Contract sprayers and small growers treat terraces, paddies and orchard edges that a tractor can't reach. They need a hexacopter, a six-armed spraying drone, that travels in a pick-up with the canisters and is ready for work within minutes. The crew lands beside the crop on rough ground, refills, changes the battery without tools and takes off again, dozens of times a day. Everything gets wet with drifting spray. The pilot needs a forward picture, steady height over the crop, and lights that show where the arms are.

The drone must take the packs that these crews already own: 44.4 V, 16 Ah, 4.2 kg, 260 x 202 x 125 mm.

It is a middle-priced working machine, so cost matters, but not ahead of days lost in the season. The maker is a small aircraft workshop that machines metal. It can't lay up carbon, and it can pay for only a few moulds.

| Target or limit | Value |
|---|---|
| Liquid carried | 10 L (10 kg) |
| Take-off mass, tank full | under 25 kg |
| Full thrust | at least 2 times the weight at 25 kg |
| Flight with a full tank | 9 min |
| Width over everything, working | at most 2.5 m |
| Packed for the road, without tools | at most 1.0 x 0.8 x 0.9 m high |
| Spray width, nozzles 1 m above the crop | at least 4 m |
| Time to empty the tank | at most 4 min |
| Landing, tank full | 1 m/s on uneven ground |
| Electronics | shut against spray mist |
| Filler | DIN 61 canister neck |
| Nozzle tips | ISO 8169, 110° flat fan |
| Volume | 100 a year |

**Design reasoning**

**What the weight asks of the rotors**

At 25 kg the drone weighs 245 N, so full thrust must reach 490 N. Each motor turns 100 rpm per volt, which is 0.095 N m per ampere. At 30 A that gives about 2.8 N m after losses, and a 720 mm propeller then turns at 3,300 rpm and lifts an estimated 78 N.

Six such rotors give 468 N, or 1.9 times the weight. That fails. Six larger ones, spread to the 2.5 m limit, could be about 810 mm across. At equal power thrust grows with diameter to the power 2/3, so they reach 507 N, or 2.07 times. That uses up the whole width and leaves nothing for a mass that is still an estimate. Doubling the rotors on all six arms adds about 0.7 kg for each extra rotor with its controller and bracket, six times over.

I put a second rotor under each of the two side arms only. A lower rotor works in the wash of the upper one and gives about 50 N, so the total is 6 x 78 + 2 x 50 = 568 N. The pairs sit opposite each other, so lift stays balanced, and four rotors turn each way.

Motors stand 750 mm from the centre, and neighbouring tips pass 30 mm apart. The lower motors sit 40 mm further inboard. Their tips pass the neighbours by about 10 mm in plan, and 20 mm lower.

**Arms that thrust holds shut**

An arm that folds upward leans on its lock in flight. With design loads of 80 N and 60 N, a side arm brings 80 x 0.415 + 60 x 0.375 = 56 N m to its fold. Over the 50 mm between pin and lock that is 1.1 kN on the lock at every full climb. So the arms fold down: thrust presses the joint's faces together, and the lock mainly keeps a landed arm from dropping.

The lock is an M8 screw with a 60° cone, turned by a lever. Its seat lies 0.3 mm outboard, so the cone wedges the faces shut. A nylon-tipped screw brakes its thread. Disc springs squeeze the hinge with about 950 N. On two washers that gives 950 x 2 x 0.25 x 5 mm = 2.4 N m, which slows a falling arm.

The arms are bought 35 mm carbon tubes. The wall is 1.5 mm inboard and on the side arms, and 1 mm on the other outer arms. At the hub's rim a side arm sees 80 x 0.582 + 60 x 0.542 = 79 N m, or 62 MPa in the tube. Fold halves are milled 6061, clamped on the tube and located by screws.

**A closed hub**

Two flat plates with tubes clamped between them are the usual hub, but the sides stay open to mist. I use a ring turned from heavy aluminium tube and milled from both faces, 336 mm across. Each arm lies in two webs, closed from below by a milled cap, and a 4 mm dowel sets its length and roll.

The cap pinches the tube by 0.1 mm and then meets the ring, so its screws can't crush the carbon. A laser-cut floor, a thermoformed polycarbonate dome on a gasket, pierced grommets and foam plugs in the tubes close the bay. It breathes through a 20 mm hole under water-repellent mesh, which the barometer needs.

**Tank between the legs, battery on top**

Tanks on either side would shift the balance if they emptied unevenly. One tank under the hub keeps the load near the centre, and two hollows rising from below act as baffles. It is rotomoulded in polyethylene with a 2.2 mm wall, since a blow mould is hard to pay for at 100 a year. Both necks are moulded in.

The pack lies on the tank under a strap. Its top is about 60 mm below the hub's floor, so it lifts over the 19 mm front stop and slides out at the nose.

Four carbon legs lean out by 21.5° to skids 764 mm apart. The arm axis stands 654 mm up, which leaves the hanging arms about 150 mm off the ground. Slotted aluminium brackets with 7 mm tabs carry the tank from the legs. Foam sleeves cover the ends of the skids.

**Booms that meet the ground first**

Five nozzles at 0, ±543 and ±948 mm hang with their tips 13 mm above level ground. The outer tips stand 566 mm outside the skids, so a slope of 13/566, or 1.3°, already brings one down. A rigid boom would bend or break there. Each boom therefore swings up on a hinge at the front leg, and it folds up by 108° into a sprung clip for transport.

The tips pass about 0.6 L/min each at 3 bar, 3 L/min together. The bought diaphragm pump gives 5 L/min and 3.5 bar on 60 W.

**Motors and propellers**

Hovering with a full tank takes about 1.35 N m at 2,300 rpm from each motor, against 1.6 N m rated and 2.8 N m peak, so no gearing is needed. Stator and magnet ring are bought. Carrier, shaft and bell are turned in the shop round two sealed 10 x 22 x 6 bearings. Open bells drain the motors that hang.

The blades fold on 8 mm posts. They are moulded in carbon-filled nylon: 1,600 a year in two hands justify moulds. Glass-filled nylon costs less, but a wet blade of it may flutter from an estimated 3,550 rpm, little above full thrust, and a thrown blade can wound. That speed rises with the root of the stiffness, so a blade half as stiff again would reach about 4,300 rpm. This needs an early test. A blade of about 45 g pulls on its post with roughly 0.9 kN at 3,300 rpm.

**Power and cables**

Full thrust draws 8 x 30 A plus about 2 A for the pump and lights, 242 A. The pack can give 320 A and its plug 300 A. A heavy copper board in the hub feeds eight controllers, each through a 40 A fuse soldered under the board. The controllers limit their own current to 30 A, but that can't stop a short in the leads before them, which could start a fire. Whether a fuse breaks a short from a full pack is to be tested. Six sit in finned motor pods, and two in finned boxes under the side arms.

Leads run inside the tubes and cross each fold in a conduit. Folding draws 52 mm out of the outer tube, where 64 mm of slack lies coiled. A camera and lamps at the nose, a radar between the cross tubes and a light on each pod serve the pilot.

**Building and servicing it**

Hub and inner arms come first, then the right landing-gear side, cross tubes, trays and tank, and the left side over their ends. Booms, folds, motors and wiring follow, with propellers, dome and battery last. Brackets and small fittings are milled, cut by laser or printed in nylon, so they need no moulds.

**Check against the brief**

- Liquid: met by volume, about 10.5 L up to the filler against 10 L.
- Take-off mass: missed with a full tank. The budget is 14.9 kg dry, but the pieces add up to an estimated 17.1 kg, so 25 kg allows only 7.9 L. I see no cheap way to shed over 2.1 kg: would you take about 7.9 L a flight, to be fixed when the changed drone has been weighed, or 27.1 kg at take-off?
- Thrust: 2.3 times the weight at 25 kg and 2.1 times at 27.1 kg by estimate; to be tested.
- Flight time: 8 x 1.35 N m x 241 rad/s is 2.6 kW, or about 70 A with losses. Using 70 % of the pack gives 9.6 min; to be tested.
- Working width: met, 2 x 0.75 + 0.72 = 2.22 m against 2.5 m.
- Packed size: met, about 0.88 x 0.71 x 0.81 m against 1.0 x 0.8 x 0.9 m, without tools.
- Spray width: 1.9 m of nozzles plus the fans gives about 4.75 m in still air; to be tested in the rotors' wash.
- Emptying: 3.3 min by the tips' rating at 3 bar; to be tested with the losses in valve and hoses.
- Landing at 1 m/s: missed where a stone meets the middle nozzle, which hangs 13 mm up at rest and lower as the skids' foam gives; otherwise to be tested, also for wear over a season with dozens of landings a day.
- Mist: to be tested.
- Battery: strap and plug open by hand, and the bay is 205 mm wide. The stops have slotted screw holes and are set 262 mm apart, which gives the pack 2 mm of play. Fixed stops with 0.4 mm could keep a pack out, since a rotomoulded tank can vary by more than that, and it also shrinks by about 1 mm between a hot and a cold day. Each stop slides 2 mm either way; the fit is to be tested.
- Filler and tips: met. The neck is drawn to DIN 61 as S60 x 6, and the 110° tips to ISO 8169 with a 15 mm flange and 8 mm flats.
- Ready within minutes: six locks of four turns each, two booms and 16 blades open by hand; to be timed.
- Picture, height and lights: camera, radar and six pod lights are fitted; how steadily the drone keeps its height over a crop is to be tested.
- Cost at 100 a year: not costed. Tank, dome and the two hands of blade take four moulds, and that sum must show whether you can pay for them.

Two weak spots stay open. The tank comes out only with the left side loosened: is that quick enough for you in the season, or must its mounting change? Only friction holds the stowed blades, so a rough road can swing them out. They need a strap or clip, which isn't in the model yet.

A third must change. The middle nozzle is fixed, 13 mm off the ground, and can strike a stone. It must hang on a short hinged arm, so that it rises like the booms. How that arm clears the pump and the valve, and how its two hoses follow it, has to be worked out. The model that follows doesn't have it yet.

The blades must have passed their flutter test, and the fuses their test with a full pack, before anyone flies it. The fit of the battery between its stops, the middle nozzle, the hold on the stowed blades and your answers on weight and tank must be settled before it is sold.

design.py (build123d, millimetres) builds the pieces and their assembly, and ends with product, the parts list, where each made piece names the folder of its shop programs. Its other words: bodies: what moves as one, the first standing still; joins: how the copies of a body hold; joints: a tree, each at 0 in the pose drawn; stops: copies that meet at the end of a range; followers: pushed along until they touch; cables: drawn only; order: each copy with the way it comes from, and how far; show: about six seconds of the product at work; slings: cloth or cord fast to two bodies; limbs: a latch, tab or flap that bends as part of its piece; carries: the load of its use; yearly: how many are made in a year; spec: the ratings, loads, sizes and flows of such a product; drives: what moves each axis; tools: tool points with their payload; balances: it walks, flies, swims or balances. Part 1 of 4:

FILE: design.py
"""Six-arm, eight-rotor 10 litre spraying drone."""

import math
from collections import defaultdict
from contextlib import contextmanager

from build123d import *


# ---------------------------------------------------------------- sizes

# Layout: x along the boom, the nose toward -y. Arms 1 and 4 are the side arms with two rotors each.
ARMS, ARM_Z, FOLD_R, REACH = 6, 654, 335, 750
SIDE_ARMS = (0, 3)
ARM_D, ARM_WALL, OUTER_WALL = 35, 1.5, 1  # the thin wall is for outer arms with one rotor
LEG_D, BOOM_D, GEAR_WALL = 22, 20, 1
SLIT, LEAD_IN, BOND = 2, 0.5, 0.025  # BOND: the gap all round in a seat for retaining compound
MILLED_PLAY, PRINTED_PLAY = 0.1, 0.2  # of an open clamp on its tube

# Hub, about the arms' axes
HUB_R, HUB_TOP_R, HUB_INNER_R, HUB_H, HUB_SKIRT, HUB_WALL = 168, 154, 120, 34, 20, 1.3
LOBE, BAY_LIFT, SCOOP_R, SCOOP_Z = 40, 4, 157, 21
ROOT_X, ROOT_Y, POST_D = (124.5, 160.5), 23, 8  # clamp screws and their posts
POCKET_R, CAP_GAP, CAP_DEPTH, CAP_RAIL = 5.2, 0.5, 20, 5
ROOT_NIP, ROOT_WEB, ROOT_PIN_D, ROOT_PIN_L = 0.1, 8, 4, 20  # a cap pinches its tube by ROOT_NIP and then meets the ring
FLOOR_T, DECK_T, STACK, BOARD_SIZE, BOARD_T = 1.2, 1.5, 48, 116, 2
SPACER_H, STANDOFF_H, DAMPER_H = 8, 30, 8
# Each grommet in the floor: its place, and (x, y, diameter) of the leads that it seals
FLOOR_HOLE_D, FLOOR_GROMMETS = 22, {"Battery": ((-62, -72), [(4.6, 0, 8), (-4.6, 0, 8), (0, 6.5, 3)]),
                                    "Harness": ((62, 72), [(3.5, 0, 4.4), (-1.8, 3, 4.4), (-1.8, -3, 4.4), (3.2, 5.5, 3)]),
                                    "Lamp": ((0, -92), [(-2, 0, 2.5), (2, 0, 2.5), (6, 0, 2.5), (-6, 0, 2)])}
# The bay breathes through a patch of water-repellent mesh over a hole in the floor, so that the barometer feels the outside air
BAY_VENT_AT, BAY_VENT_D, VENT_PATCH_D, VENT_PATCH_T = (-62, 72), 20, 29, 0.3
# Leads in an arm: their distance across it, their height for each kind of motor, and (side, diameter) of plus, minus and signal
LEAD_PITCH, LEAD_LANES, ARM_LEADS = 4.5, {"hanging": -5, "upper": 1, "lower": -6}, ((1, 4), (-1, 4), (0, 2.5))
SEAL_D, SEAL_T = 34.5, 5  # the foam plug in an arm's root, which the tube squeezes to 32
# Sockets on the distribution board, the first eight by rotor
ROTOR_SOCKETS = [(50, -11), (50, 11), (30, 50), (-30, 50), (-50, 11), (-50, -11), (-30, -50), (30, -50)]
FUSE_SIZE, FUSE_AT = (10, 3, 3), 0.8  # each rotor's fuse lies under the board, at this share of its socket's distance from the middle
BATTERY_PADS, BATTERY_PAD_HOLE, PUMP_SOCKET = ((-12, -36), (12, -36)), 6, (0, 50)
AUX_SOCKETS = {"lamps": (-22, 22), "valve": (0, 22), "sensors": (22, 22), "avionics": (33, -24), "voltage": (-35, -28)}
DOME_SCREW_R, DOME_FLANGE_R, DOME_FLANGE_T, DOME_T = 146, 153, 1.4, 1
GASKET_T, GASKET_GAP = 3, 2  # soft foam, drawn free; the screws squeeze it by a third, down to their spacers
# Height, half width, front, back, and how far the cheeks swell beyond that oval
DOME_ROWS = [(-2, 135, -135, 135, 0), (20, 132, -131, 132, 0), (44, 121, -116, 126, 0), (64, 103, -97, 113, 3), (81, 83, -77, 97, 7),
             (94, 61, -55, 82, 8), (104, 40, -32, 66, 4), (113, 23, -8, 50, 1), (118, 10, 10, 37, 0)]
CREST_D, CREST = 48, ((0, -54, 74), (0, 18, 96))
CHEEK_AT, CHEEK_TILT, CHEEK_SIZE, CHEEK_BASE, CHEEK_BASE_SIZE = (105, 9, 68), 41, (38, 30), (66, 4, 10), (58, 62)  # middles and half axes

# Fold, about the point where its pin crosses under the arm's axis
SLEEVE_D, SLEEVE_END, PIN_Z, BUSH_D, KNUCKLE_R = 38, 58, -31, 8, 7
PIN_D, PIN_LENGTH, PIN_THREAD = 6, 40, 9.5  # ISO 7379 shoulder screw 6 x 40, M5
BLOCK_BACK, BLOCK_FRONT, BLOCK_HALF, BLOCK_TOP, BOSS_TOP = -11, 8, 20.5, 24, 28
FOLD_FACE, NOSE_HALF, NOSE_TOP, TONGUE_HALF, PLAY = -6, 17.3, 18.7, 8, 0.2
FORK_HALF, FRICTION_D, FRICTION_T, THRUST_D, THRUST_L, FOLD_SPRING_H = 19.5, 14, 1, 9, 11, 1.08
INNER_WAY, OUTER_WAY, OUTER_WAY_Z, WAY_CHAMFER = 31, 27, -2.5, 1  # bores for the leads
LUG_HALF, LUG_Z, LUG_SCREW_Z, LUG_SCREWS, LUG_END, LOCATOR_X = 6, -27.5, -23.6, (41, 52), 35, 33
SAW_D, SAW_AT = 40, (36, -35)  # the slitting saw's run-out
LOCATOR_Y = ARM_D / 2 + 3  # a low pad gives each locating screw a full diameter of thread
LOCK_M, LOCK_TIP_D, LOCK_TIP_Z, LOCK_SEAT_D = 8, 0.8, 14.2, 9.5
LOCK_CONE, LOCK_DRAW, BRAKE_Z = 60, 0.3, 24  # the cone, how far outboard its seat lies, and the thread's brake
LOCK_FREE, LOCK_OUT = 4, 7  # turns that free the arm, and that take the screw out
DISC_D, DISC_TOP, LOCK_HUB_D, LOCK_TOP = 35, 32.5, 15, 42
LEVER_Z, LEVER_RISE, LEVER_LENGTH, LEVER_PIN = 37, 10, 42, 5
LEVER_ANGLES = (70, 235, 180, 180, 180, 180)

# Pod, about the motor's axis, z toward the motor
POD_R, POD_BACK, POD_FRONT, BLEND_R, NECK_END, NOSE_END, NOSE_WIDTH = 44.5, -62, 37, 40, -108, 54, 50
COVER_H, CROWN_R, FIN_DEPTH, POD_WALL, COVE_R, SEAT_H, SEAT_LIP, SEAT_FLOOR, EAR_T = 23, 12, 2.5, 1, 8, 22, 4, 2, 6
NECK_HALF, NECK_SIDE, NECK_TOP, NECK_RELIEF, RIB_DEPTH, SEAT_SHOULDER, TROUGH_END = 20, 8, 20.5, 0.3, 1.5, -46, -42
FINS, FIN_PITCH, FIN_SLOT, FIN_FOOT, SPINE = 17, 5.5, 3.6, 7.5, 3
EAR_X, EAR_Y, EAR_HALF, EAR_ENDS = (-103, -91), 24, 27.5, (NECK_END, -86)
POD_POST, HOOD_SCREW, PHASE_HOLE, POD_LOCATOR = (4, 20.5), (47, 20.5), (-31, 0), -92
ESC_X, ESC_SIZE, PHASE_SOCKET, LIGHT_SOCKET = -4, (52, 26, 11), (16, 22, 8), 14
LENS_W, LENS_H, LENS_T, LENS_Z, LENS_TILT = 30, 14, 3, -11, 18
LIGHT_X, LIGHT_BOARD, LIGHT_PADS = 43, (33, 15), ((-1.8, -2), (1.8, -2))

# Motor and propeller, from the face that the motor stands on
MOTOR_D, STATOR_D, MOTOR_SLOTS, MAGNETS, MOTOR_PCD = 87, 81, 36, 42, 35
CARRIER_D, CARRIER_FLANGE, CARRIER_HUB, CARRIER_H, LAND_D = 42, 6.5, 27, 25, 19
SHAFT_D, SHAFT_SEAT, SHAFT_HEAD, SHAFT_HEAD_H, SHAFT_HOLLOW, BEARING_D, BEARING_W, BEARING_Z = 10, 12, 15, 1.5, 30, 22, 6, 3
RING_BORE, RING_TOP, BELL_BOSS, BELL_TOP, BAR_SCREW = 84.4, 27, 32, 35, 11.5
VENTS, VENT_D, VENT_R, PILOT_H = 6, 18, 29, 1
PROP_D = 720  # a lower rotor's tips pass its neighbours' 10 off
PIVOT_R, PIVOT_D, BAR_W, BAR_T, ROOT_HALF, ROOT_T, SHIM_T, SPRING_H, PLATE_T = 30, 8, 18, 3, 10, 6, 0.5, 0.65, 2
BLADE_Z = BELL_TOP + BAR_T + SHIM_T + ROOT_T / 2
PLATE_Z = BLADE_Z + ROOT_T / 2 + SHIM_T + SPRING_H
# From the pivot: span, leading edge, chord, pitch angle, thickness
BLADE_ROWS = [(14, 9, 18, 0, 5.4), (36, 12, 28, 12, 5), (60, 17, 45, 19, 4.8), (86, 21, 58, 19.5, 4.6), (114, 22, 61, 18, 4.5), (144, 21, 58, 16, 4.3),
              (176, 19.5, 53, 14, 4), (208, 18, 47, 12, 3.6), (240, 16, 42, 10.5, 3.2), (270, 14, 37, 9.5, 2.7), (296, 12, 32, 8.5, 2.2),
              (316, 9, 26, 8, 1.7), (PROP_D / 2 - PIVOT_R, 4, 14, 8, 1.3)]
# Share of the chord and of the thickness. The mass lies well forward, which raises the speed at which a wet blade flutters
BLADE_SECTION = [(0, 0), (0.06, 0.68), (0.18, 1), (0.35, 0.9), (0.55, 0.52), (0.78, 0.17), (1, 0)]
BLADE_EDGE, CAMBER = 0.8, 0.035
# Arm, motor (hanging, upper or lower), the blades' heading, hand seen from above. The low rotors alternate; each pair turns against itself.
ROTORS = [(0, "upper", 90, "CCW"), (0, "lower", 58, "CW"), (1, "hanging", 148, "CCW"), (2, "hanging", 31, "CW"),
          (3, "upper", 84, "CW"), (3, "lower", 109, "CCW"), (4, "hanging", 149, "CW"), (5, "hanging", 27, "CCW")]

# Bracket of the lower motor, in the pod's frame
LOWER_X, COAX_T, COAX_HALF, COAX_SEAT, COAX_SADDLES, SADDLE_W, STRAP_Y, FOOT_H = -40, 3, 19, 26, (-196, -115), 8, 24.5, 16
BOX_X, BOX_SCREWS, BOX_LEAD = (-191, -119), (-178, -132), -155

# Landing gear
LEAN, LEG_Y, SKID_X, SKID_HALF, FOAM_D, FOAM_START = 21.5, 76, 382, 354, 45, 100
SKID_Z, FOAM_WALL = FOAM_D / 2, (FOAM_D - LEG_D + 0.6) / 2
CROSS_Z, BRACKET_Z, STRAP_BAR_Z, CLIP_Z, PLUG_Z = 143, 396, 461, 372, 565
TEE_D, RING_D, SOCKET_D, SOCKET_LENGTH, SOCKET_EAR, TUBE_STOP = 27, 26, 25.5, 50, 19, 13
STOW_SKEW = {0: -5, 3: 5}  # turns the lower blades of a folded side arm away from the folded boom
PLUG_TURN, PLUG_OFF, PLUG_SEAT, PLUG_W, PLUG_H, PLUG_L = 90, 34, -1, 34, 18, 20
HARNESS_TIES, LEG_TIE_Z, LEG_TIE_TURN = (95, 180, 262), 328, -50
BOOM_Z, BOOM_START, BOOM_END, NOZZLE_X = CROSS_Z, 385, 958, (543, 948)
BOOM_PIVOT, BOOM_FOLD, KNUCKLE_HALF, CHEEK_HALF, BOOM_SLEEVE = 368, 108, 5, 9.5, (382, 421)
CLIP_H, JAW_T, JAW_ROOT, JAW_THROAT, JAW_SPREAD = 14, 2.5, 29, 17, 4.2  # JAW_SPREAD: degrees that a jaw bends to let the boom through the throat

# Tank and battery
TANK_HALF, TANK_FRONT, TANK_BACK, TANK_WALL, TANK_EDGE = 198, -148, 118, 2.2, 16
TANK_NOSE, KEEL_HALF, KEEL_TAPER, BAFFLE_TOP = -174, 98, 0.28, 430
TANK_DECK, TANK_SHOULDER, TANK_LEDGE, TANK_SUMP, TANK_WAIST = 445, 465, 379, 246, 374
TANK_SCREW_X, TANK_SCREW_Y = 181, 58  # the screws stand beside the legs, so that a straight driver reaches them
FILLER_Y, FILLER_D, FILLER_BORE, FILLER_PITCH, FILLER_TOP = 250, 60, 48, 6, 490  # DIN 61 canister neck, S60 x 6, behind the battery
OUTLET, NECK_D, NECK_PITCH, NECK_L = (16, 24), 26.4, 1.814, 14  # G 3/4 neck under the sump
INSERT_SIZES = {5: (9, 10), 4: (7, 6)}  # diameter and depth of the tank's inserts, by thread
BATTERY_W, BATTERY_L, BATTERY_H, STOP_Y, STRAP_AT, STRAP_W = 202, 260, 125, 141, -38, 30
STOP_PLAY, STOP_SLIDE = 2, 2  # the pack's play between its stops, and how far each stop slides either way on its screw

# Trays and spray gear
TRAY_Z, TRAY_T, TRAY_X, TRAY_HALF, ROOF_Z, TRUSS_Y = CROSS_Z + LEG_D / 2, 2, (-140, 22), 100, 206, -95
SADDLE_SCREW, SADDLE_DROP = 15, 19
TRAY_SADDLES = ((-122, -LEG_Y), (-56, -LEG_Y), (0, -LEG_Y), (-122, LEG_Y), (10, LEG_Y))
RADAR_X, RADAR_SADDLE_X, RADAR_SCREWS = -256, -245, ((-290, -28), (-290, 28), (-222, -28), (-222, 28))
PUMP_X, PUMP_Z, PUMP_MOUNTS, PUMP_INLET = -28, 108, ((-48, -44), (-8, -44), (-48, 14), (-8, 14)), (-28, 40)
ROOF_POSTS, TRUSS_TABS = ((-22, 0), (-128, 0)), (-100, -30)
VALVE_Y, MAIN_X, MAIN_Z, ELBOW_Y, ELBOW_LEG, ELBOW_BACK = -114, -64, (83, 130), -161, 27, 20
HOSE_D, MAIN_D, PORT_DROP, PORT_END, Y_AT, Y_PITCH = 8, 12, 33, 38, (200, -94, 121), 16
PUSH_IN = {HOSE_D: 16, MAIN_D: 20}  # depth of ISO 14743 push-in sockets
TIP_D, TIP_FLATS = 12, 8  # ISO 8169 flat-fan tip

# Lamp, about the middle of its face
LAMP_AT, LAMP_W, LAMP_H, LAMP_DEPTH, LAMP_PITCH, LAMP_SCREW, LAMP_PLATE = (0, -274, 680), 122, 40, 44, 82, 14, 3

# ---------------------------------------------------------------- features

CUT, KEEP = Mode.SUBTRACT, Mode.INTERSECT
X, Y, Z = Vector(1, 0, 0), Vector(0, 1, 0), Vector(0, 0, 1)
PITCH = {3: 0.5, 4: 0.7, 5: 0.8, 6: 1.0, 8: 1.25}
CLEAR = {3: 3.4, 4: 4.5, 5: 5.5, 6: 6.6}
holes = []  # the hole table of the piece that was built last


def sin(a):
    return math.sin(math.radians(a))


def cos(a):
    return math.cos(math.radians(a))


def polar(r, a):
    return r * cos(a), r * sin(a)


def rod(d, a, b, mode=Mode.ADD):
    a, b = Vector(a), Vector(b)
    add(Solid.make_cylinder(d / 2, (b - a).length, Plane(a, z_dir=b - a)), mode=mode)


def block(xs, ys, zs, mode=Mode.ADD):
    spans = [sorted(s) for s in (xs, ys, zs)]
    add(Solid.make_box(*(b - a for a, b in spans), Plane([a for a, b in spans])), mode=mode)


def revolved(profile):
    return Solid.revolve(Face(Wire.make_polygon([(r, 0, z) for r, z in profile])), 360, Axis.Z)


def spun(profile, mode=Mode.ADD, at=Plane.XY):
    """Revolves (radius, height) corners about the plane's normal."""
    add(at * revolved(profile), mode=mode)


def along(axis, sketch, start, end, mode=Mode.ADD):
    """Extrudes a flat sketch between two coordinates. It is drawn in (y, z) for "x", (x, z) for "y" and (x, y) for "z"."""
    plane, way = {"x": (Plane.YZ, X), "y": (Plane.XZ, Y), "z": (Plane.XY, Z)}[axis]
    extrude([Pos(way * start) * (plane * f) for f in sketch.faces()], amount=end - start, dir=way, mode=mode)


def outline(corners, r=0):
    """A polygon with rounded corners; a third number is that corner's own radius."""
    with BuildSketch() as s:
        add(Face(Wire.make_polygon([c[:2] for c in corners])))
        for c in corners:
            if radius := c[2] if len(c) > 2 else r:
                fillet(s.vertices().sort_by_distance((*c[:2], 0))[0], radius)
    return s.sketch


def rectangle(xs, ys, r=0):
    return outline([(xs[0], ys[0]), (xs[1], ys[0]), (xs[1], ys[1]), (xs[0], ys[1])], r)


def inner_corners(sketch):
    ring = [Vector(*polar(0.05, 7 + 20 * k)) for k in range(18)]
    return [v for f in sketch.faces() for v in f.vertices() if sum(f.is_inside(Vector(v) + p) for p in ring) > 10]


def blended(sketch, r):
    """The sketch with its inside corners rounded, as a cutter leaves them."""
    def closed(face):
        rim = face.outer_wire().offset_2d(r).offset_2d(-r)
        return Face(rim, [w.offset_2d(-r).offset_2d(r) for w in face.inner_wires()])

    with BuildSketch() as s:
        add([closed(face) for face in sketch.faces()])
    return s.sketch


def hole(kind, d, at, way, depth, profile, blind=False):
    """at: the mouth, or a list of mouths."""
    mouths, way = [Vector(p) for p in (at if isinstance(at, list) else [at])], Vector(way).normalized()
    add([Plane(p, z_dir=way) * revolved(profile) for p in mouths], mode=CUT)
    holes.extend(dict(kind=kind, d=d, at=p, way=way, depth=depth, blind=blind) for p in mouths)


def drilled(d, at, way, depth, kind="drill"):
    """kind: drill, flat for a flat-bottomed counterbore, or ream or bore for a seat with its lead-in."""
    mouth = [(d / 2 + LEAD_IN, 0), (d / 2, LEAD_IN)] if kind in ("ream", "bore") else [(d / 2, 0)]
    hole(kind, d, at, way, depth, [(0, 0), *mouth, (d / 2, depth), (0, depth)])


def tapped(m, at, way, depth, blind=False):
    core = (m - PITCH[m]) / 2
    end = [(core, depth), (core, depth + 2 * PITCH[m]), (0, depth + 2 * PITCH[m])] if blind else [(0, depth)]
    hole("tap", m, at, way, depth, [(0, 0), (m / 2, 0), (m / 2, depth), *end], blind)


def sunk(d, at, way):
    hole("sink", d, at, way, d / 2, [(0, 0), (d / 2, 0), (0, d / 2)])


def level(points, z):
    return [(*p, z) for p in points]


def lugged_ring(d, half, reach, r, heading=-90):
    """A clamp's outline: a ring with a lug, blended by r."""
    with BuildSketch() as s:
        Circle(d / 2)
        with Locations(Rot(0, 0, heading) * Pos(reach / 2, 0)):
            Rectangle(reach, 2 * half)
        fillet(inner_corners(s.sketch_local), r)
    return s.sketch


def pinch_hole(at, way, half=5):
    """In a printed clamp: the hole for an M3 screw, a seat for its head, and the hole for a heat-set insert."""
    at, way = Vector(at), Vector(way)
    rod(CLEAR[3], at, at + way * half, CUT)
    rod(4, at, at - way * half, CUT)
    for side in (-1, 1):
        rod(6.2, at + way * side * half, at + way * side * (half + 12), CUT)


def eye(d, a, b, both=True):
    """A clamp's bore from a to b, with a lead-in at a, or at both ends."""
    a, b = Vector(a), Vector(b)
    length, r = (b - a).length, d / 2
    far = [(r, length - LEAD_IN), (r + LEAD_IN, length)] if both else [(r, length)]
    spun([(0, 0), (r + LEAD_IN, 0), (r, LEAD_IN), *far, (0, length)], CUT, Plane(a, z_dir=b - a))


def chamfered(d, at, way, size):
    """Breaks the mouth of a bore."""
    hole("edge", d, at, way, size, [(0, 0), (d / 2 + size, 0), (d / 2, size), (0, size)])


def hexagon(af):
    with BuildSketch() as s:
        RegularPolygon(af / 2, 6, major_radius=False)
    return s.sketch


def slot(length, width, at=(0, 0), heading=0):
    with BuildSketch() as s:
        with Locations(at):
            SlotOverall(length, width, rotation=heading)
    return s.sketch


def tube(d, wall, length, cross_holes=()):
    """Along z from 0; each cross hole is (diameter, z, heading), through one wall."""
    with BuildPart() as p:
        with BuildSketch():
            Circle(d / 2)
            Circle(d / 2 - wall, mode=CUT)
        extrude(amount=length)
        for size, z, heading in cross_holes:
            out = Vector(*polar(1, heading))
            drilled(size, out * d / 2 + Z * z, -out, 4)
    return p.part


def leg_x(z):
    return SKID_X - (z - SKID_Z) * sin(LEAN) / cos(LEAN)


def leg_run(z):
    """How far along a leg, from the skid's axis, the height z lies."""
    return (z - SKID_Z) / cos(LEAN)


LEG_TOP = ARM_Z + BAY_LIFT
INWARD, UPWARD = Vector(-cos(LEAN), 0, sin(LEAN)), Vector(sin(LEAN), 0, cos(LEAN))  # level and plumb, in a leg's frame
ARM_ANGLES = [360 / ARMS * k for k in range(ARMS)]
BAY_ANGLES = [a + 180 / ARMS for a in ARM_ANGLES]
SIGNS = [(1, -1), (1, 1), (-1, 1), (-1, -1)]
SOCKET_SCREWS = [(sx * leg_x(LEG_TOP), sy * LEG_Y + ear) for sx, sy in SIGNS for ear in (-SOCKET_EAR, SOCKET_EAR)]
LAMP_SCREWS = [(s * LAMP_SCREW, -162) for s in (-1, 1)]
DOME_SCREWS = [polar(DOME_SCREW_R, a) for a in BAY_ANGLES]
MOTOR_SCREWS = [polar(MOTOR_PCD / 2, 45 + 90 * k) for k in range(4)]
STACK_SCREWS = [(sx * STACK, sy * STACK) for sx, sy in SIGNS]


def turned(points, a):
    return [(x * cos(a) - y * sin(a), x * sin(a) + y * cos(a)) for x, y in points]


ROOT_SCREWS = [[p for a in ARM_ANGLES for p in turned([(x, -ROOT_Y), (x, ROOT_Y)], a)] for x in ROOT_X]
ROOT_PINS = [polar(ROOT_X[0], a) for a in ARM_ANGLES]


# ---------------------------------------------------------------- hub


def hub_pocket(radius, ledge=0, flats=None):
    """What the cutter clears between the ring's walls, webs and posts."""
    off = POCKET_R + ledge
    grow = 2 * off
    with BuildSketch() as centres:
        Circle(radius - POCKET_R)
        if flats:
            RegularPolygon(flats - POCKET_R, ARMS, major_radius=False, mode=KEEP)
        Circle(HUB_INNER_R + HUB_WALL + off, mode=CUT)
        with Locations(*ROOT_SCREWS[0], *ROOT_SCREWS[1], *SOCKET_SCREWS, *LAMP_SCREWS):
            Circle(POST_D / 2 + off, mode=CUT)
        for x, width in ((ROOT_X[0] - 2.5, 3), (HUB_R - ROOT_WEB / 2, ROOT_WEB)):
            with PolarLocations(x, ARMS):
                Rectangle(width + grow, 2 * ROOT_Y, mode=CUT)
        with PolarLocations(ROOT_X[0], ARMS):
            Circle(POST_D / 2 + off, mode=CUT)
        with PolarLocations((HUB_INNER_R + HUB_R) / 2, ARMS, BAY_ANGLES[0]):
            Rectangle(HUB_R - HUB_INNER_R, HUB_WALL + grow, mode=CUT)
        if ledge:
            with PolarLocations(DOME_SCREW_R, ARMS, BAY_ANGLES[0]):
                Circle(3 + off, mode=CUT)
        with GridLocations(2 * leg_x(LEG_TOP), 2 * LEG_Y, 2, 2):
            Rectangle(HUB_WALL + grow, 2 * SOCKET_EAR, mode=CUT)
    with BuildSketch() as s:
        for face in centres.faces().filter_by(lambda f: f.area > 50):
            add(Face(face.outer_wire().offset_2d(POCKET_R)))
    return s.sketch


def hub_bays():
    with BuildSketch() as s:
        Circle(HUB_R + 12)
        with PolarLocations(HUB_R / 2 + 10, ARMS):
            Rectangle(HUB_R + 20, 2 * LOBE, mode=CUT)
        Circle(HUB_INNER_R + HUB_WALL, mode=CUT)
        fillet([v for v in s.vertices() if Vector(v).length < HUB_TOP_R], POCKET_R)
    return s.sketch


HUB_SECTION = [(HUB_INNER_R, 0), (HUB_R, 0), (HUB_R, HUB_SKIRT), (HUB_TOP_R, HUB_H), (HUB_INNER_R, HUB_H)]


def make_hub_ring():
    with BuildPart() as p:
        spun(HUB_SECTION)
        with PolarLocations(SCOOP_R + 15, ARMS, BAY_ANGLES[0]), Locations((0, 0, SCOOP_Z + 10)):
            Box(30, 130, 20, mode=CUT)
        along("z", hub_bays(), 0, BAY_LIFT, CUT)
        along("z", hub_pocket(HUB_R - HUB_WALL), 0, HUB_SKIRT - 1, CUT)
        along("z", hub_pocket(HUB_R - 8, 0.15, SCOOP_R - HUB_WALL), HUB_SKIRT - 1, HUB_SKIRT + 6, CUT)
        along("z", hub_pocket(HUB_TOP_R - 0.3, 0.3), HUB_SKIRT + 6, HUB_H - HUB_WALL, CUT)
        with PolarLocations((HUB_INNER_R + HUB_R) / 2, ARMS):
            Cylinder(ARM_D / 2, HUB_R - HUB_INNER_R + 10, rotation=(0, 90, 0), mode=CUT)
        tapped(4, level(ROOT_SCREWS[0] + ROOT_SCREWS[1], 0), Z, 10.5, blind=True)
        tapped(4, level(SOCKET_SCREWS, BAY_LIFT), Z, 9.5, blind=True)
        drilled(ROOT_PIN_D - 0.02, level(ROOT_PINS, HUB_H), -Z, HUB_H - ARM_D / 2 + 0.5, "ream")
        tapped(3, level(DOME_SCREWS, HUB_H), -Z, 7.5, blind=True)
        tapped(3, level(LAMP_SCREWS, SCOOP_Z), -Z, 7.5, blind=True)
    return p.part


def cap_plan(rails):
    """The cap's two webs with the wings that close the hub's wall; with rails, also what joins them."""
    half = ROOT_Y + (POST_D / 2 if rails else -2.5)
    with BuildSketch() as inner:
        Circle(HUB_INNER_R + 2)
        add(rectangle((0, HUB_INNER_R + ROOT_WEB), (-ROOT_Y, ROOT_Y)))
        Circle(HUB_INNER_R, mode=CUT)
        with Locations((2 * ROOT_NIP, 0)):
            add(outline([(0, 0), polar(HUB_R, -BAY_ANGLES[0]), polar(HUB_R, BAY_ANGLES[0])]), mode=KEEP)
        with Locations((ROOT_X[0], -ROOT_Y), (ROOT_X[0], ROOT_Y)):
            Circle(POST_D / 2)
    with BuildSketch() as s:
        Circle(HUB_R)
        Circle(HUB_R - 4, mode=CUT)
        add(rectangle((0, HUB_R + 1), (-half, half)), mode=KEEP)
        if rails:
            with Locations((0, -ROOT_Y), (0, ROOT_Y)):
                add(rectangle((ROOT_X[0], HUB_R - 3.5), (-POST_D / 2, POST_D / 2)))
        add(inner.sketch)
    return blended(s.sketch, 2.7)


def make_root_cap():
    with BuildPart() as p:
        along("z", cap_plan(True), -CAP_RAIL, -ROOT_NIP)
        along("z", cap_plan(False), -CAP_DEPTH, -CAP_RAIL)
        rod(ARM_D, (HUB_INNER_R - 8, 0, 0), (HUB_R + 2, 0, 0), CUT)
        for x, depth in zip(ROOT_X, (CAP_DEPTH, CAP_RAIL)):
            drilled(CLEAR[4], [(x, y, -ROOT_NIP) for y in (-ROOT_Y, ROOT_Y)], -Z, depth - ROOT_NIP)
    return p.part


def make_hub_floor():
    with BuildPart() as p:
        with BuildSketch() as plan:
            Circle(HUB_INNER_R + 2.5)
            with Locations(*ROOT_SCREWS[0]):
                Circle(6)
            fillet(plan.vertices(), 3.2)
            for places, d in ((ROOT_SCREWS[0], CLEAR[4]), (STACK_SCREWS, CLEAR[3]), ([at for at, _ in FLOOR_GROMMETS.values()], FLOOR_HOLE_D),
                              ([BAY_VENT_AT], BAY_VENT_D)):
                with Locations(*places):
                    Circle(d / 2, mode=CUT)
        extrude(amount=FLOOR_T)
    return p.part


def tube_seal(*kinds):
    """Closed-cell foam in the root of an arm, drawn free. A knife cut from the rim lets the leads in."""
    with BuildPart() as p:
        rod(SEAL_D, (0, 0, 0), (0, 0, SEAL_T))
        for side, d in ARM_LEADS:
            drilled(d, [(side * LEAD_PITCH, LEAD_LANES[kind], SEAL_T) for kind in kinds], -Z, SEAL_T)
    return p.part


def make_tube_seal():
    return tube_seal("hanging")


def make_side_seal():
    return tube_seal("upper", "lower")


def make_deck():
    with BuildPart() as p:
        along("z", rectangle((-60, 60), (-62, 70), 10), 0, DECK_T)
        for x in (-40, 40):
            along("z", slot(20, 12, (x, 22)), 0, DECK_T, CUT)
        drilled(CLEAR[3], level(STACK_SCREWS, DECK_T), -Z, DECK_T)
    return p.part


def make_power_board():
    with BuildPart() as p:
        with BuildSketch():
            Rectangle(BOARD_SIZE, BOARD_SIZE)
            with Locations(*STACK_SCREWS):
                Circle(1.6, mode=CUT)
            with Locations(*BATTERY_PADS):
                Circle(BATTERY_PAD_HOLE / 2, mode=CUT)
        extrude(amount=BOARD_T)
    return p.part


def dome_skin(inset):
    """The dome's solid, or the room in it: a loft that peaks behind the middle, with a crest and a round pad on each cheek."""
    with BuildPart() as p:
        sections = []
        for k, (z, half, front, back, swell) in enumerate(DOME_ROWS):
            low, high = DOME_ROWS[max(k - 1, 0)], DOME_ROWS[min(k + 1, len(DOME_ROWS) - 1)]
            slope = math.degrees(math.atan2(low[1] - high[1], high[0] - low[0]))
            rx, ry = half - inset * cos(slope), (back - front) / 2 - inset * cos(slope)
            ring = [((rx + swell * (i % 6 == 3)) * sin(30 * i), (front + back) / 2 + ry * cos(30 * i), z - inset * sin(slope)) for i in range(12)]
            sections.append(Wire([Edge.make_spline(ring, periodic=True, parameters=list(range(13)))]))
        add(Solid.make_loft(sections))
        add(capsule(CREST_D - 2 * inset, *map(Vector, CREST)))
        for side in (-1, 1):
            cheek = Plane((side * (CHEEK_AT[0] - 0.6 * inset), CHEEK_AT[1], CHEEK_AT[2] - 0.8 * inset), x_dir=Y, z_dir=(side * cos(CHEEK_TILT), 0, sin(CHEEK_TILT)))
            base = Plane((side * CHEEK_BASE[0], *CHEEK_BASE[1:]), x_dir=Y, z_dir=Z)
            ovals = ((base, CHEEK_BASE_SIZE), (cheek, CHEEK_SIZE))
            with BuildPart() as pad:
                add(Solid.make_loft([Wire([Edge.make_ellipse(a - 0.8 * inset, b - 0.8 * inset, at)]) for at, (a, b) in ovals]))
                fillet(pad.faces().filter_by(GeomType.PLANE).sort_by(Axis.Z)[-1].edges(), 2.5 - inset)
    return p.part


def capsule(d, a, b):
    length = (b - a).length
    with BuildPart() as p:
        with BuildSketch(Plane.XZ):
            with Locations((0, length / 2)):
                SlotOverall(length + d, d, rotation=90)
            split(bisect_by=Plane.YZ)
        revolve(axis=Axis.Z)
    return Plane(a, x_dir=(b - a).cross(X) * -1, z_dir=b - a) * p.part


def make_dome():
    with BuildPart() as p:
        add(dome_skin(0))
        rod(2 * DOME_FLANGE_R, (0, 0, 0), (0, 0, DOME_FLANGE_T))
        add(dome_skin(DOME_T), mode=CUT)
        block((-200, 200), (-200, 200), (-10, 0), CUT)
        drilled(CLEAR[3], level(DOME_SCREWS, DOME_FLANGE_T), -Z, DOME_FLANGE_T)
    return p.part


def make_dome_gasket():
    with BuildPart() as p:
        with BuildSketch():
            Circle(DOME_SCREW_R - 3)
            Circle(DOME_SCREW_R - 9, mode=CUT)
            with Locations(*DOME_SCREWS):
                Circle(6.5)
                Circle(3.1, mode=CUT)
        extrude(amount=GASKET_T)
    return p.part


# ---------------------------------------------------------------- lamp

LAMP_LUG_Z, LAMP_LUG_Y = ARM_Z + SCOOP_Z + LAMP_PLATE - LAMP_AT[2], LAMP_DEPTH + 8


def make_lamp_shell():
    with BuildPart() as p:
        along("y", slot(LAMP_W, LAMP_H), 0, LAMP_DEPTH)
        chamfer(p.edges().group_by(Axis.Y)[-1], 4)
        along("y", outline([(-34, 0), (34, 0), (34, 18), (28, 23), (-28, 23), (-34, 18)]), 3, LAMP_DEPTH - 6)
        block((-20, 20), (LAMP_DEPTH - 2, LAMP_DEPTH + 14), (LAMP_LUG_Z, LAMP_LUG_Z + 10))
        along("y", slot(LAMP_W - 3, LAMP_H - 3), 0, 3, CUT)
        along("y", slot(LAMP_W - 5, LAMP_H - 5), 0, LAMP_DEPTH - 4, CUT)
        along("y", slot(LAMP_W - 12, LAMP_H - 12), 0, LAMP_DEPTH - 2, CUT)
        along("y", slot(18, 8, (0, -9)), 0, LAMP_DEPTH, CUT)
        for x in (-LAMP_SCREW, LAMP_SCREW):
            rod(2.3, (x, LAMP_LUG_Y, LAMP_LUG_Z), (x, LAMP_LUG_Y, LAMP_LUG_Z + 9), CUT)
    return p.part


def make_lamp_face():
    with BuildPart() as p:
        along("y", slot(LAMP_W - 3.4, LAMP_H - 3.4), -1, 3)
        for x, d in ((-LAMP_PITCH / 2, 20), (0, 23), (LAMP_PITCH / 2, 20)):
            rod(d + 0.3, (x, -1, 0), (x, 3, 0), CUT)
    return p.part


def make_lamp_bracket():
    near, far = LAMP_SCREWS[0][1], LAMP_AT[1] + LAMP_LUG_Y
    with BuildPart() as p:
        with BuildSketch():
            add(outline([(-34, near + 4.5), (-34, near - 26), (-20, far - 6), (20, far - 6), (34, near - 26), (34, near + 4.5)], 3))
            add(outline([(-19, near - 12), (-20, near - 28), (-12, far + 12), (12, far + 12), (20, near - 28), (19, near - 12)], 4), mode=CUT)
            with Locations(*LAMP_SCREWS, (-LAMP_SCREW, far), (LAMP_SCREW, far)):
                Circle(CLEAR[3] / 2, mode=CUT)
        extrude(amount=LAMP_PLATE)
    return p.part


# ---------------------------------------------------------------- arms and folds

INNER_TUBE = (HUB_INNER_R - 6, FOLD_R + BLOCK_BACK)
OUTER_TUBE = (FOLD_R + BLOCK_FRONT + 3, REACH + POD_BACK)
FORK = (-TONGUE_HALF - FRICTION_T, TONGUE_HALF + FRICTION_T + PLAY)
CONE_SLOPE = sin(LOCK_CONE / 2) / cos(LOCK_CONE / 2)
CONE_SEAT_D = LOCK_TIP_D + 2 * (NOSE_TOP - LOCK_TIP_Z) * CONE_SLOPE + 2 * LOCK_DRAW


def make_inner_tube():
    start, end = INNER_TUBE
    return tube(ARM_D, ARM_WALL, end - start, [(3.1, FOLD_R - LOCATOR_X - start, a) for a in (90, 270)] + [(ROOT_PIN_D + 0.1, ROOT_X[0] - start, 180)])


def outer_tube(wall, more):
    start, end = OUTER_TUBE
    return tube(ARM_D, wall, end - start, [(3.1, FOLD_R + LOCATOR_X - start, a) for a in (90, 270)] + [(3.1, REACH + POD_LOCATOR - start, 0)] + more)


def make_outer_tube():
    return outer_tube(OUTER_WALL, [])


def make_side_tube():
    return outer_tube(ARM_WALL, [(13, REACH + BOX_LEAD - OUTER_TUBE[0], 0)])


def fold_sleeve(side, root, seat):
    """The tube clamp of either half: side is the way it points along x; it starts at root, and the tube stops at seat."""
    along("x", lugged_ring(SLEEVE_D, LUG_HALF, -LUG_Z, 6.2), side * root, side * SLEEVE_END)
    with BuildSketch(mode=Mode.PRIVATE) as pads:
        Circle(SLEEVE_D / 2)
        Rectangle(2 * LOCATOR_Y, 6)
    along("x", blended(pads.sketch, 6.2), side * root, side * (LOCATOR_X + 4))
    keel = -SLEEVE_D / 2 - 0.3
    along("y", outline([(side * LUG_END, keel, 5.2), (side * LUG_END, -40), (side * root, -40), (side * root, keel, 5.2)]), -20, 20, CUT)
    drilled(ARM_D, (side * SLEEVE_END, 0, 0), X * -side, SLEEVE_END - seat, "bore")
    along("y", slot(SAW_D + 40, SAW_D, (side * (SAW_AT[0] + 20), SAW_AT[1])), -SLIT / 2, SLIT / 2, CUT)
    for x in LUG_SCREWS:
        drilled(6.2, (side * x, 12, LUG_SCREW_Z), -Y, 12 - LUG_HALF, "flat")
        drilled(CLEAR[3], (side * x, LUG_HALF, LUG_SCREW_Z), -Y, LUG_HALF)
        tapped(3, (side * x, 0, LUG_SCREW_Z), -Y, 8)
    for y in (-1, 1):
        tapped(3, (side * LOCATOR_X, y * LOCATOR_Y, 0), Y * -y, 3.5)


def make_fold_inner():
    under = PIN_Z - FOLD_FACE
    with BuildPart() as p:
        fold_sleeve(-1, -BLOCK_BACK, -BLOCK_BACK)
        side = [(BLOCK_HALF, under), (BLOCK_HALF, BLOCK_TOP, 5), (12, BLOCK_TOP, 5.2), (8, BOSS_TOP)]
        along("x", outline(side + [(-y, *rest) for y, *rest in side[::-1]]), BLOCK_BACK, BLOCK_FRONT)
        knuckle = outline([(BLOCK_BACK, under), (-KNUCKLE_R, PIN_Z - KNUCKLE_R, 6), (KNUCKLE_R, PIN_Z - KNUCKLE_R, 6), (BLOCK_FRONT, under)])
        for inside, outside in zip(FORK, (-FORK_HALF, FORK_HALF)):
            along("y", knuckle, inside, outside)
        hood = NOSE_HALF + PLAY
        along("x", rectangle((-hood, hood), (under + 3, NOSE_TOP + 0.6), 3.2), FOLD_FACE, BLOCK_FRONT, CUT)
        block((FOLD_FACE, BLOCK_FRONT), FORK, (under, under + 4), CUT)
        rod(INNER_WAY, (BLOCK_BACK, 0, 0), (FOLD_FACE, 0, 0), CUT)
        chamfered(INNER_WAY, (FOLD_FACE, 0, 0), -X, WAY_CHAMFER)
        drilled(PIN_D + 0.02, (0, FORK_HALF, PIN_Z), -Y, 2 * FORK_HALF, "ream")
        chamfered(PIN_D + 0.02, (0, -FORK_HALF, PIN_Z), Y, LEAD_IN)
        drilled(FRICTION_D - 0.5, (0, BLOCK_HALF, PIN_Z), -Y, BLOCK_HALF - FORK_HALF, "flat")
        drilled(THRUST_D + 0.02, (0, FORK_HALF, PIN_Z), -Y, FORK_HALF - FORK[1], "ream")
        tapped(4, (BLOCK_BACK, 0, BRAKE_Z), X, -BLOCK_BACK - LOCK_M / 2 - 0.4, blind=True)
        tapped(LOCK_M, (0, 0, BOSS_TOP), -Z, BOSS_TOP - NOSE_TOP)
    return p.part


def make_fold_outer():
    root, heel = BLOCK_FRONT + 0.3, PIN_Z - 10
    with BuildPart() as p:
        fold_sleeve(1, root, OUTER_TUBE[0] - FOLD_R)
        with BuildSketch(Plane.YZ.offset(FOLD_FACE)) as nose:
            add(outline([(-NOSE_HALF, -NOSE_HALF, 15), (NOSE_HALF, -NOSE_HALF, 15), (NOSE_HALF, NOSE_TOP, 12), (-NOSE_HALF, NOSE_TOP, 12)]))
            add(rectangle((-TONGUE_HALF, TONGUE_HALF), (heel, 0)))
            fillet(inner_corners(nose.sketch_local), 2.2)
        extrude(amount=root - FOLD_FACE)
        # The heel of the tongue stops the arm when it hangs plumb
        along("y", outline([(FOLD_FACE, 30), (FOLD_FACE, heel), (2, heel, 4), (root, PIN_Z, 4), (root, LUG_Z - 1), (70, LUG_Z - 1), (70, 30)]), -30, 30, KEEP)
        rod(OUTER_WAY, (FOLD_FACE, 0, OUTER_WAY_Z), (root + 4, 0, OUTER_WAY_Z), CUT)
        chamfered(OUTER_WAY, (FOLD_FACE, 0, OUTER_WAY_Z), X, WAY_CHAMFER)
        drilled(BUSH_D, (0, TONGUE_HALF, PIN_Z), -Y, 2 * TONGUE_HALF, "ream")
        seat, depth = (LOCK_DRAW, 0, NOSE_TOP), CONE_SEAT_D / 2 / CONE_SLOPE
        drilled(2, seat, -Z, 8.5)  # drains the seat
        hole("cone", CONE_SEAT_D, seat, -Z, depth, [(0, 0), (CONE_SEAT_D / 2, 0), (0, depth)])
    return p.part


BUSH_L, PIN_BORE = 2 * TONGUE_HALF - 0.2, PIN_D + 0.03
BUSH_SECTION = [(PIN_BORE / 2, 0), (BUSH_D / 2 - 0.3, 0), (BUSH_D / 2 - BOND, 0.5), (BUSH_D / 2 - BOND, BUSH_L), (PIN_BORE / 2, BUSH_L)]
THRUST_SECTION = [(PIN_BORE / 2, 0), (THRUST_D / 2 - 0.3, 0), (THRUST_D / 2 - 0.015, 0.5), (THRUST_D / 2 - 0.015, THRUST_L), (PIN_BORE / 2, THRUST_L)]
LOCK_THREAD, DISC_Z = (LOCK_TIP_Z + (LOCK_M - LOCK_TIP_D) / 2 / CONE_SLOPE, BOSS_TOP + 2), BOSS_TOP + 0.6
# The cone finds its seat with the arm 3 degrees short. It bears on the inboard flank alone, and at 2 N m wedges the faces shut with 1.5 kN
LOCK_SECTION = [(0, LOCK_TIP_Z), (LOCK_TIP_D / 2, LOCK_TIP_Z), (LOCK_M / 2, LOCK_THREAD[0]), (LOCK_M / 2, LOCK_THREAD[1]), (LOCK_SEAT_D / 2 - BOND, LOCK_THREAD[1] + 1.5),
                (LOCK_SEAT_D / 2 - BOND, LOCK_TOP), (5.5, LOCK_TOP), (5.5, LOCK_TOP + 1), (0, LOCK_TOP + 1)]
DISC_SECTION = [(LOCK_SEAT_D / 2, DISC_Z), (9, DISC_Z), (9, BOSS_TOP + 1.5), (DISC_D / 2 - 0.5, BOSS_TOP + 2.3), (DISC_D / 2, BOSS_TOP + 2.8), (DISC_D / 2, DISC_TOP - 0.4),
                (DISC_D / 2 - 0.4, DISC_TOP), (LOCK_HUB_D / 2, DISC_TOP), (LOCK_HUB_D / 2, LOCK_TOP - 0.6), (LOCK_HUB_D / 2 - 0.6, LOCK_TOP), (LOCK_SEAT_D / 2 + 0.4, LOCK_TOP),
                (LOCK_SEAT_D / 2, LOCK_TOP - 0.4)]
LEVER_ROOT, LEVER_WAY = LOCK_HUB_D / 2 + 0.7, Vector(cos(LEVER_RISE), 0, sin(LEVER_RISE))
LEVER_SECTION = [(0, -7), (LEVER_PIN / 2 - 0.3, -7), (LEVER_PIN / 2 - BOND, -6.2), (LEVER_PIN / 2 - BOND, LEVER_ROOT), (3, LEVER_ROOT), (3, LEVER_LENGTH - 18),
                 (4.2, LEVER_LENGTH - 13), (4.2, LEVER_LENGTH - 2), (3, LEVER_LENGTH), (0, LEVER_LENGTH)]


def make_fold_bush():
    with BuildPart() as p:
        spun(BUSH_SECTION)
    return p.part


def make_thrust_sleeve():
    """It slides in the fork's far ear, and passes the disc springs' force on to the friction washers."""
    with BuildPart() as p:
        spun(THRUST_SECTION)
    return p.part


def lever_hole(d):
    """The lever's shank is also the cross pin of disc and screw."""
    reach = d / 2 + 0.7
    hole("pin", LEVER_PIN, Z * LEVER_Z + LEVER_WAY * reach, -LEVER_WAY, 2 * reach, [(0, 0), (LEVER_PIN / 2, 0), (LEVER_PIN / 2, 2 * reach), (0, 2 * reach)])


def make_lock_screw():
    with BuildPart() as p:
        spun(LOCK_SECTION)
        lever_hole(LOCK_SEAT_D)
    return p.part


def make_lock_disc():
    with BuildPart() as p:
        spun(DISC_SECTION)
        lever_hole(LOCK_HUB_D)
    return p.part


def make_lock_lever():
    with BuildPart() as p:
        spun(LEVER_SECTION)
    return p.part


# ---------------------------------------------------------------- pods

BLEND_X = -math.sqrt((POD_R + BLEND_R) ** 2 - (NECK_HALF + BLEND_R) ** 2)
BLEND_ANGLE = math.degrees(math.atan2(NECK_HALF + BLEND_R, BLEND_X))
FIN_XS = [POD_BACK - FIN_SLOT / 2 + FIN_PITCH * k for k in range(1, FINS + 1)]
POD_POSTS = [(POD_POST[0], y * POD_POST[1]) for y in (-1, 1)]
HOOD_SCREWS = [(HOOD_SCREW[0], y * HOOD_SCREW[1]) for y in (-1, 1)]
EAR_SCREWS = [(x, y * EAR_Y) for x in EAR_X for y in (-1, 1)]
COVER_FLOOR = FIN_DEPTH + POD_WALL - COVER_H
LENS_PLANE = Plane((NOSE_END + LENS_Z * sin(LENS_TILT) / cos(LENS_TILT), 0, LENS_Z), x_dir=Y, z_dir=(cos(LENS_TILT), 0, -sin(LENS_TILT)))


def pod_half_width(x, inset=0):
    if x > POD_R * cos(BLEND_ANGLE) * (1 - inset / POD_R):
        return math.sqrt(max((POD_R - inset) ** 2 - x * x, 0))
    return NECK_HALF + BLEND_R - math.sqrt((BLEND_R + inset) ** 2 - max(x - BLEND_X, 0) ** 2)


def pod_plan(inset=0, back=POD_BACK):
    """A drop: the circle round the motor, blended into the tail."""
    turn, half = polar(POD_R - inset, BLEND_ANGLE), NECK_HALF - inset
    with BuildSketch() as s:
        with BuildLine():
            Line((back, half), (BLEND_X, half))
            RadiusArc((BLEND_X, half), turn, -BLEND_R - inset)
            ThreePointArc(turn, (POD_R - inset, 0), (turn[0], -turn[1]))
            RadiusArc((turn[0], -turn[1]), (BLEND_X, -half), -BLEND_R - inset)
            Polyline((BLEND_X, -half), (back, -half), (back, half))
        make_face()
    return s.sketch


def ear_plan():
    with BuildSketch() as s:
        add(rectangle((NECK_END, POD_BACK), (-NECK_HALF, NECK_HALF)))
        add(rectangle(EAR_ENDS, (-EAR_HALF, EAR_HALF), 3))
        fillet(inner_corners(s.sketch_local), 3.2)
    return s.sketch


def neck_section(way, half=NECK_HALF, top=NECK_TOP):
    with BuildSketch() as s:
        with BuildLine():
            Polyline((-half, way * NECK_SIDE), (-half, 0), (half, 0), (half, way * NECK_SIDE))
            ThreePointArc((half, way * NECK_SIDE), (0, way * top), (-half, way * NECK_SIDE))
        make_face()
    return s.sketch


def fin_floor(x):
    """Half width of the floor of the slot at x, and its slant in plan, a quarter of the drop's."""
    back, middle, front = (pod_half_width(x + e * FIN_SLOT / 2, FIN_DEPTH) for e in (-1, 0, 1))
    slant = (front - back) / FIN_SLOT / 4
    return max(back + slant * FIN_SLOT / 2, middle, front - slant * FIN_SLOT / 2), slant

def fin_slots():
    """From the middle rib over the crown and down either side."""
    top, slots = FIN_DEPTH - COVER_H, []
    for x in FIN_XS:
        half, slant = fin_floor(x)
        section = outline([(-5, top), (half, top, CROWN_R - FIN_DEPTH), (half, -FIN_FOOT), (55, -FIN_FOOT), (55, -30), (-5, -30)])
        run = Vector(1, slant, 0) * FIN_SLOT
        slots.append(Solid.extrude(Pos(X * x - run / 2) * (Plane.YZ * section.face()), run).split(Plane.XZ.offset(-SPINE / 2), Keep.BOTTOM))
    add(slots + [s.mirror(Plane.XZ) for s in slots], mode=CUT)


def neck_grooves(shoulder, count):
    """Between the ribs on the neck: place, and height of the floor. All but the one at the shoulder run out toward its back."""
    return [(shoulder - FIN_SLOT / 2 - FIN_PITCH * k, NECK_TOP + (0.4 if k else -0.8)) for k in range(count)]


COVER_GROOVES, SEAT_GROOVES = neck_grooves(POD_BACK, 8), neck_grooves(SEAT_SHOULDER, 7)


def cut_neck_grooves(grooves, way):
    slots = []
    for x, top in grooves:
        with BuildSketch(Plane.YZ.offset(x - FIN_SLOT / 2), mode=Mode.PRIVATE) as s:
            add(rectangle((-50, 50), (way * FIN_FOOT, way * 30)))
            add(neck_section(way, NECK_HALF - RIB_DEPTH, top), mode=CUT)
        slots += s.sketch.faces()
    extrude(slots, amount=FIN_SLOT, dir=X, mode=CUT)


def cover_room_plan():
    with BuildSketch() as s:
        add(Face(pod_plan(FIN_DEPTH + POD_WALL, POD_BACK + POD_WALL).wire().offset_2d(-COVE_R - 0.5).offset_2d(COVE_R + 0.5)))
    return s.sketch


def make_cover_blank():
    """The cover without its fins."""
    with BuildPart() as room:
        along("z", cover_room_plan(), COVER_FLOOR, 0)
        fillet(room.edges().group_by(Axis.Z)[0], COVE_R)
        for at in POD_POSTS:
            rod(7, (*at, 0), (*at, COVER_FLOOR), CUT)
    with BuildPart() as p:
        along("z", pod_plan(0, POD_BACK - 20), -COVER_H, 0)
        fillet(p.edges().group_by(Axis.Z)[0].filter_by(lambda e: e.center().X > POD_BACK - 19), CROWN_R)
        block((POD_BACK, POD_FRONT), (-50, 50), (-30, 0), KEEP)
        along("x", neck_section(-1), NECK_END, POD_BACK)
        along("z", ear_plan(), -EAR_T, 0)
        add(room.part, mode=CUT)
        rod(ARM_D, (NECK_END, 0, 0), (TROUGH_END, 0, 0), CUT)
        drilled(7.5, level(POD_POSTS, -COVER_H), Z, FIN_DEPTH, "flat")
        drilled(CLEAR[3], level(POD_POSTS, 0), -Z, COVER_H - FIN_DEPTH)
        tapped(3, level(EAR_SCREWS, 0), -Z, EAR_T)
        tapped(3, (POD_LOCATOR, 0, -NECK_TOP), Z, 3.5)
    return p.part


def make_pod_cover():
    with BuildPart() as p:
        add(make_cover_blank())
        fin_slots()
        cut_neck_grooves(COVER_GROOVES, -1)
    return p.part


def make_seat_blank():
    """The seat without its ribs."""
    floor = SEAT_H - SEAT_FLOOR
    with BuildPart() as p:
        with BuildSketch() as lip:
            add(pod_plan())
            add(rectangle((0, NOSE_END), (-NOSE_WIDTH / 2, NOSE_WIDTH / 2), 3))
            fillet(inner_corners(lip.sketch_local), 3.2)
            add(ear_plan())
        extrude(amount=SEAT_LIP)
        with BuildSketch() as boss:
            Circle(POD_R)
            add(rectangle((SEAT_SHOULDER, 0), (-NECK_HALF, NECK_HALF)))
            fillet(inner_corners(boss.sketch_local), 6.2)
        extrude(amount=SEAT_H)
        rod(BEARING_D - 0.1, (0, 0, SEAT_H), (0, 0, SEAT_H + PILOT_H))  # centres the motor
        along("x", neck_section(1), NECK_END, SEAT_SHOULDER)
        with BuildSketch():
            Circle(POD_R - POD_WALL)
            add(rectangle((SEAT_SHOULDER + POD_WALL, 0), (1.5 - NECK_HALF, NECK_HALF - 1.5), 3.2))
            with Locations(*POD_POSTS):
                Circle(3.5, mode=CUT)
        extrude(amount=floor, mode=CUT)
        rod(ARM_D, (NECK_END, 0, 0), (TROUGH_END, 0, 0), CUT)
        block((NECK_END, POD_BACK), (-30, 30), (0, NECK_RELIEF), CUT)
        tapped(3, level(POD_POSTS, 0), Z, 11.5, blind=True)
        drilled(2.5, level(HOOD_SCREWS, 0), Z, SEAT_LIP)
        drilled(CLEAR[3], level(EAR_SCREWS, 0), Z, SEAT_LIP)
        drilled(CLEAR[4], level(MOTOR_SCREWS, SEAT_H), -Z, SEAT_FLOOR)
        drilled(14, (0, 0, SEAT_H + PILOT_H), -Z, SEAT_FLOOR + PILOT_H)
        drilled(13, (*PHASE_HOLE, SEAT_H), -Z, SEAT_FLOOR)
    return p.part


def make_pod_seat():
    with BuildPart() as p:
        add(make_seat_blank())
        cut_neck_grooves(SEAT_GROOVES, 1)
    return p.part


def make_light_hood():
    half, top = NOSE_WIDTH / 2, 2 - COVER_H
    with BuildPart() as p:
        along("x", outline([(-half, 0), (-half, top + 7), (-half + 6, top), (half - 6, top), (half, top + 7), (half, 0)]), POD_FRONT + 0.2, NOSE_END)
        split(bisect_by=LENS_PLANE, keep=Keep.BOTTOM)
        for grow, depth in ((0.3, LENS_T), (-2.4, 11)):
            with BuildSketch(LENS_PLANE):
                Rectangle(LENS_W + grow, LENS_H + grow)
            extrude(amount=-depth, mode=CUT)
        block((POD_FRONT, LIGHT_X), (-17.2, 17.2), (top + 1.6, -1.6), CUT)
        for at in HOOD_SCREWS:
            rod(1.75, (*at, 0), (*at, -7.5), CUT)
    return p.part


def make_light_lens():
    with BuildPart() as p:
        along("z", rectangle((-LENS_W / 2, LENS_W / 2), (-LENS_H / 2, LENS_H / 2), 1.5), 0, LENS_T)
    return p.part


def make_light_board():
    with BuildPart() as p:
        with BuildSketch():
            Rectangle(*LIGHT_BOARD)
        extrude(amount=1.6)
    return p.part


# ---------------------------------------------------------------- motors and propellers

BEARING_SEAT = BEARING_D - 0.01  # M7
# The outer rings seat on either side of the carrier's land; the end screw clamps the inner rings and the spacer between them
LAND, SHAFT_END = (BEARING_Z + BEARING_W, CARRIER_H - BEARING_W), BEARING_Z + 0.3
CARRIER_SECTION = [(CARRIER_D / 2, 0), (CARRIER_D / 2, CARRIER_FLANGE), (CARRIER_HUB / 2 - 0.02, CARRIER_FLANGE), (CARRIER_HUB / 2 - 0.02, CARRIER_H - 0.5),
                   (CARRIER_HUB / 2 - 0.5, CARRIER_H), (BEARING_D / 2 + 0.4, CARRIER_H), (BEARING_SEAT / 2, CARRIER_H - 0.4), (BEARING_SEAT / 2, LAND[1]),
                   (LAND_D / 2, LAND[1]), (LAND_D / 2, LAND[0]), (BEARING_SEAT / 2, LAND[0]), (BEARING_SEAT / 2, 0.4), (BEARING_D / 2 + 0.4, 0)]
SPACER_LENGTH, SPACER_BORE, SPACER_D, COLLAR_D = LAND[1] - LAND[0], SHAFT_D + 0.2, 13, LAND_D - 0.5
# Its collar keeps the spacer in the middle of the land until the shaft comes
SPACER_SECTION = [(SPACER_BORE / 2, 0), (SPACER_D / 2, 0), (SPACER_D / 2, SPACER_LENGTH - 2), (COLLAR_D / 2, SPACER_LENGTH - 2), (COLLAR_D / 2, SPACER_LENGTH - 1),
                  (SPACER_D / 2, SPACER_LENGTH - 1), (SPACER_D / 2, SPACER_LENGTH), (SPACER_BORE / 2, SPACER_LENGTH)]
SHAFT_SECTION = [(0, SHAFT_END), (SHAFT_D / 2 - 0.4, SHAFT_END), (SHAFT_D / 2, SHAFT_END + 0.4), (SHAFT_D / 2, CARRIER_H), (SHAFT_SEAT / 2 - 0.2, CARRIER_H),
                 (SHAFT_SEAT / 2 + 0.015, CARRIER_H + 0.7), (SHAFT_SEAT / 2 + 0.015, BELL_TOP), (SHAFT_HEAD / 2 - 0.03, BELL_TOP),
                 (SHAFT_HEAD / 2 - 0.03, BELL_TOP + SHAFT_HEAD_H), (0, BELL_TOP + SHAFT_HEAD_H)]
BELL_PLUG = RING_BORE / 2 - 0.03
BELL_SECTION = [(SHAFT_SEAT / 2, RING_TOP), (BELL_PLUG - 1.2, RING_TOP), (BELL_PLUG - 1.2, RING_TOP - 2.5), (BELL_PLUG - 0.3, RING_TOP - 2.5), (BELL_PLUG, RING_TOP - 2.2),
                (BELL_PLUG, RING_TOP), (MOTOR_D / 2, RING_TOP), (MOTOR_D / 2, RING_TOP + 0.7), (MOTOR_D / 2 - 0.3, RING_TOP + 1), (BELL_BOSS / 2, RING_TOP + 1.6),
                (BELL_BOSS / 2, BELL_TOP), (SHAFT_SEAT / 2 + 0.4, BELL_TOP), (SHAFT_SEAT / 2, BELL_TOP - 0.4)]


def make_motor_carrier():
    with BuildPart() as p:
        spun(CARRIER_SECTION)
        tapped(4, level(MOTOR_SCREWS, 0), Z, CARRIER_FLANGE)
        drilled(5, level(turned(MOTOR_SCREWS, 30) + turned(MOTOR_SCREWS, 60), 0), Z, CARRIER_FLANGE)
    return p.part


def make_bearing_spacer():
    with BuildPart() as p:
        spun(SPACER_SECTION)
    return p.part


def make_motor_shaft():
    with BuildPart() as p:
        spun(SHAFT_SECTION)
        tapped(6, (0, 0, SHAFT_END), Z, 9, blind=True)
        rod(5, (0, 0, SHAFT_END), (0, 0, SHAFT_HOLLOW), CUT)
    return p.part


def make_motor_bell():
    """Its vents drain a hanging motor, and let the rotor's wash through the windings."""
    with BuildPart() as p:
        spun(BELL_SECTION)
        drilled(VENT_D, [(*polar(VENT_R, 360 / VENTS * k), RING_TOP) for k in range(VENTS)], Z, 2)
        tapped(4, [(x, 0, BELL_TOP) for x in (-BAR_SCREW, BAR_SCREW)], -Z, BELL_TOP - RING_TOP)
    return p.part
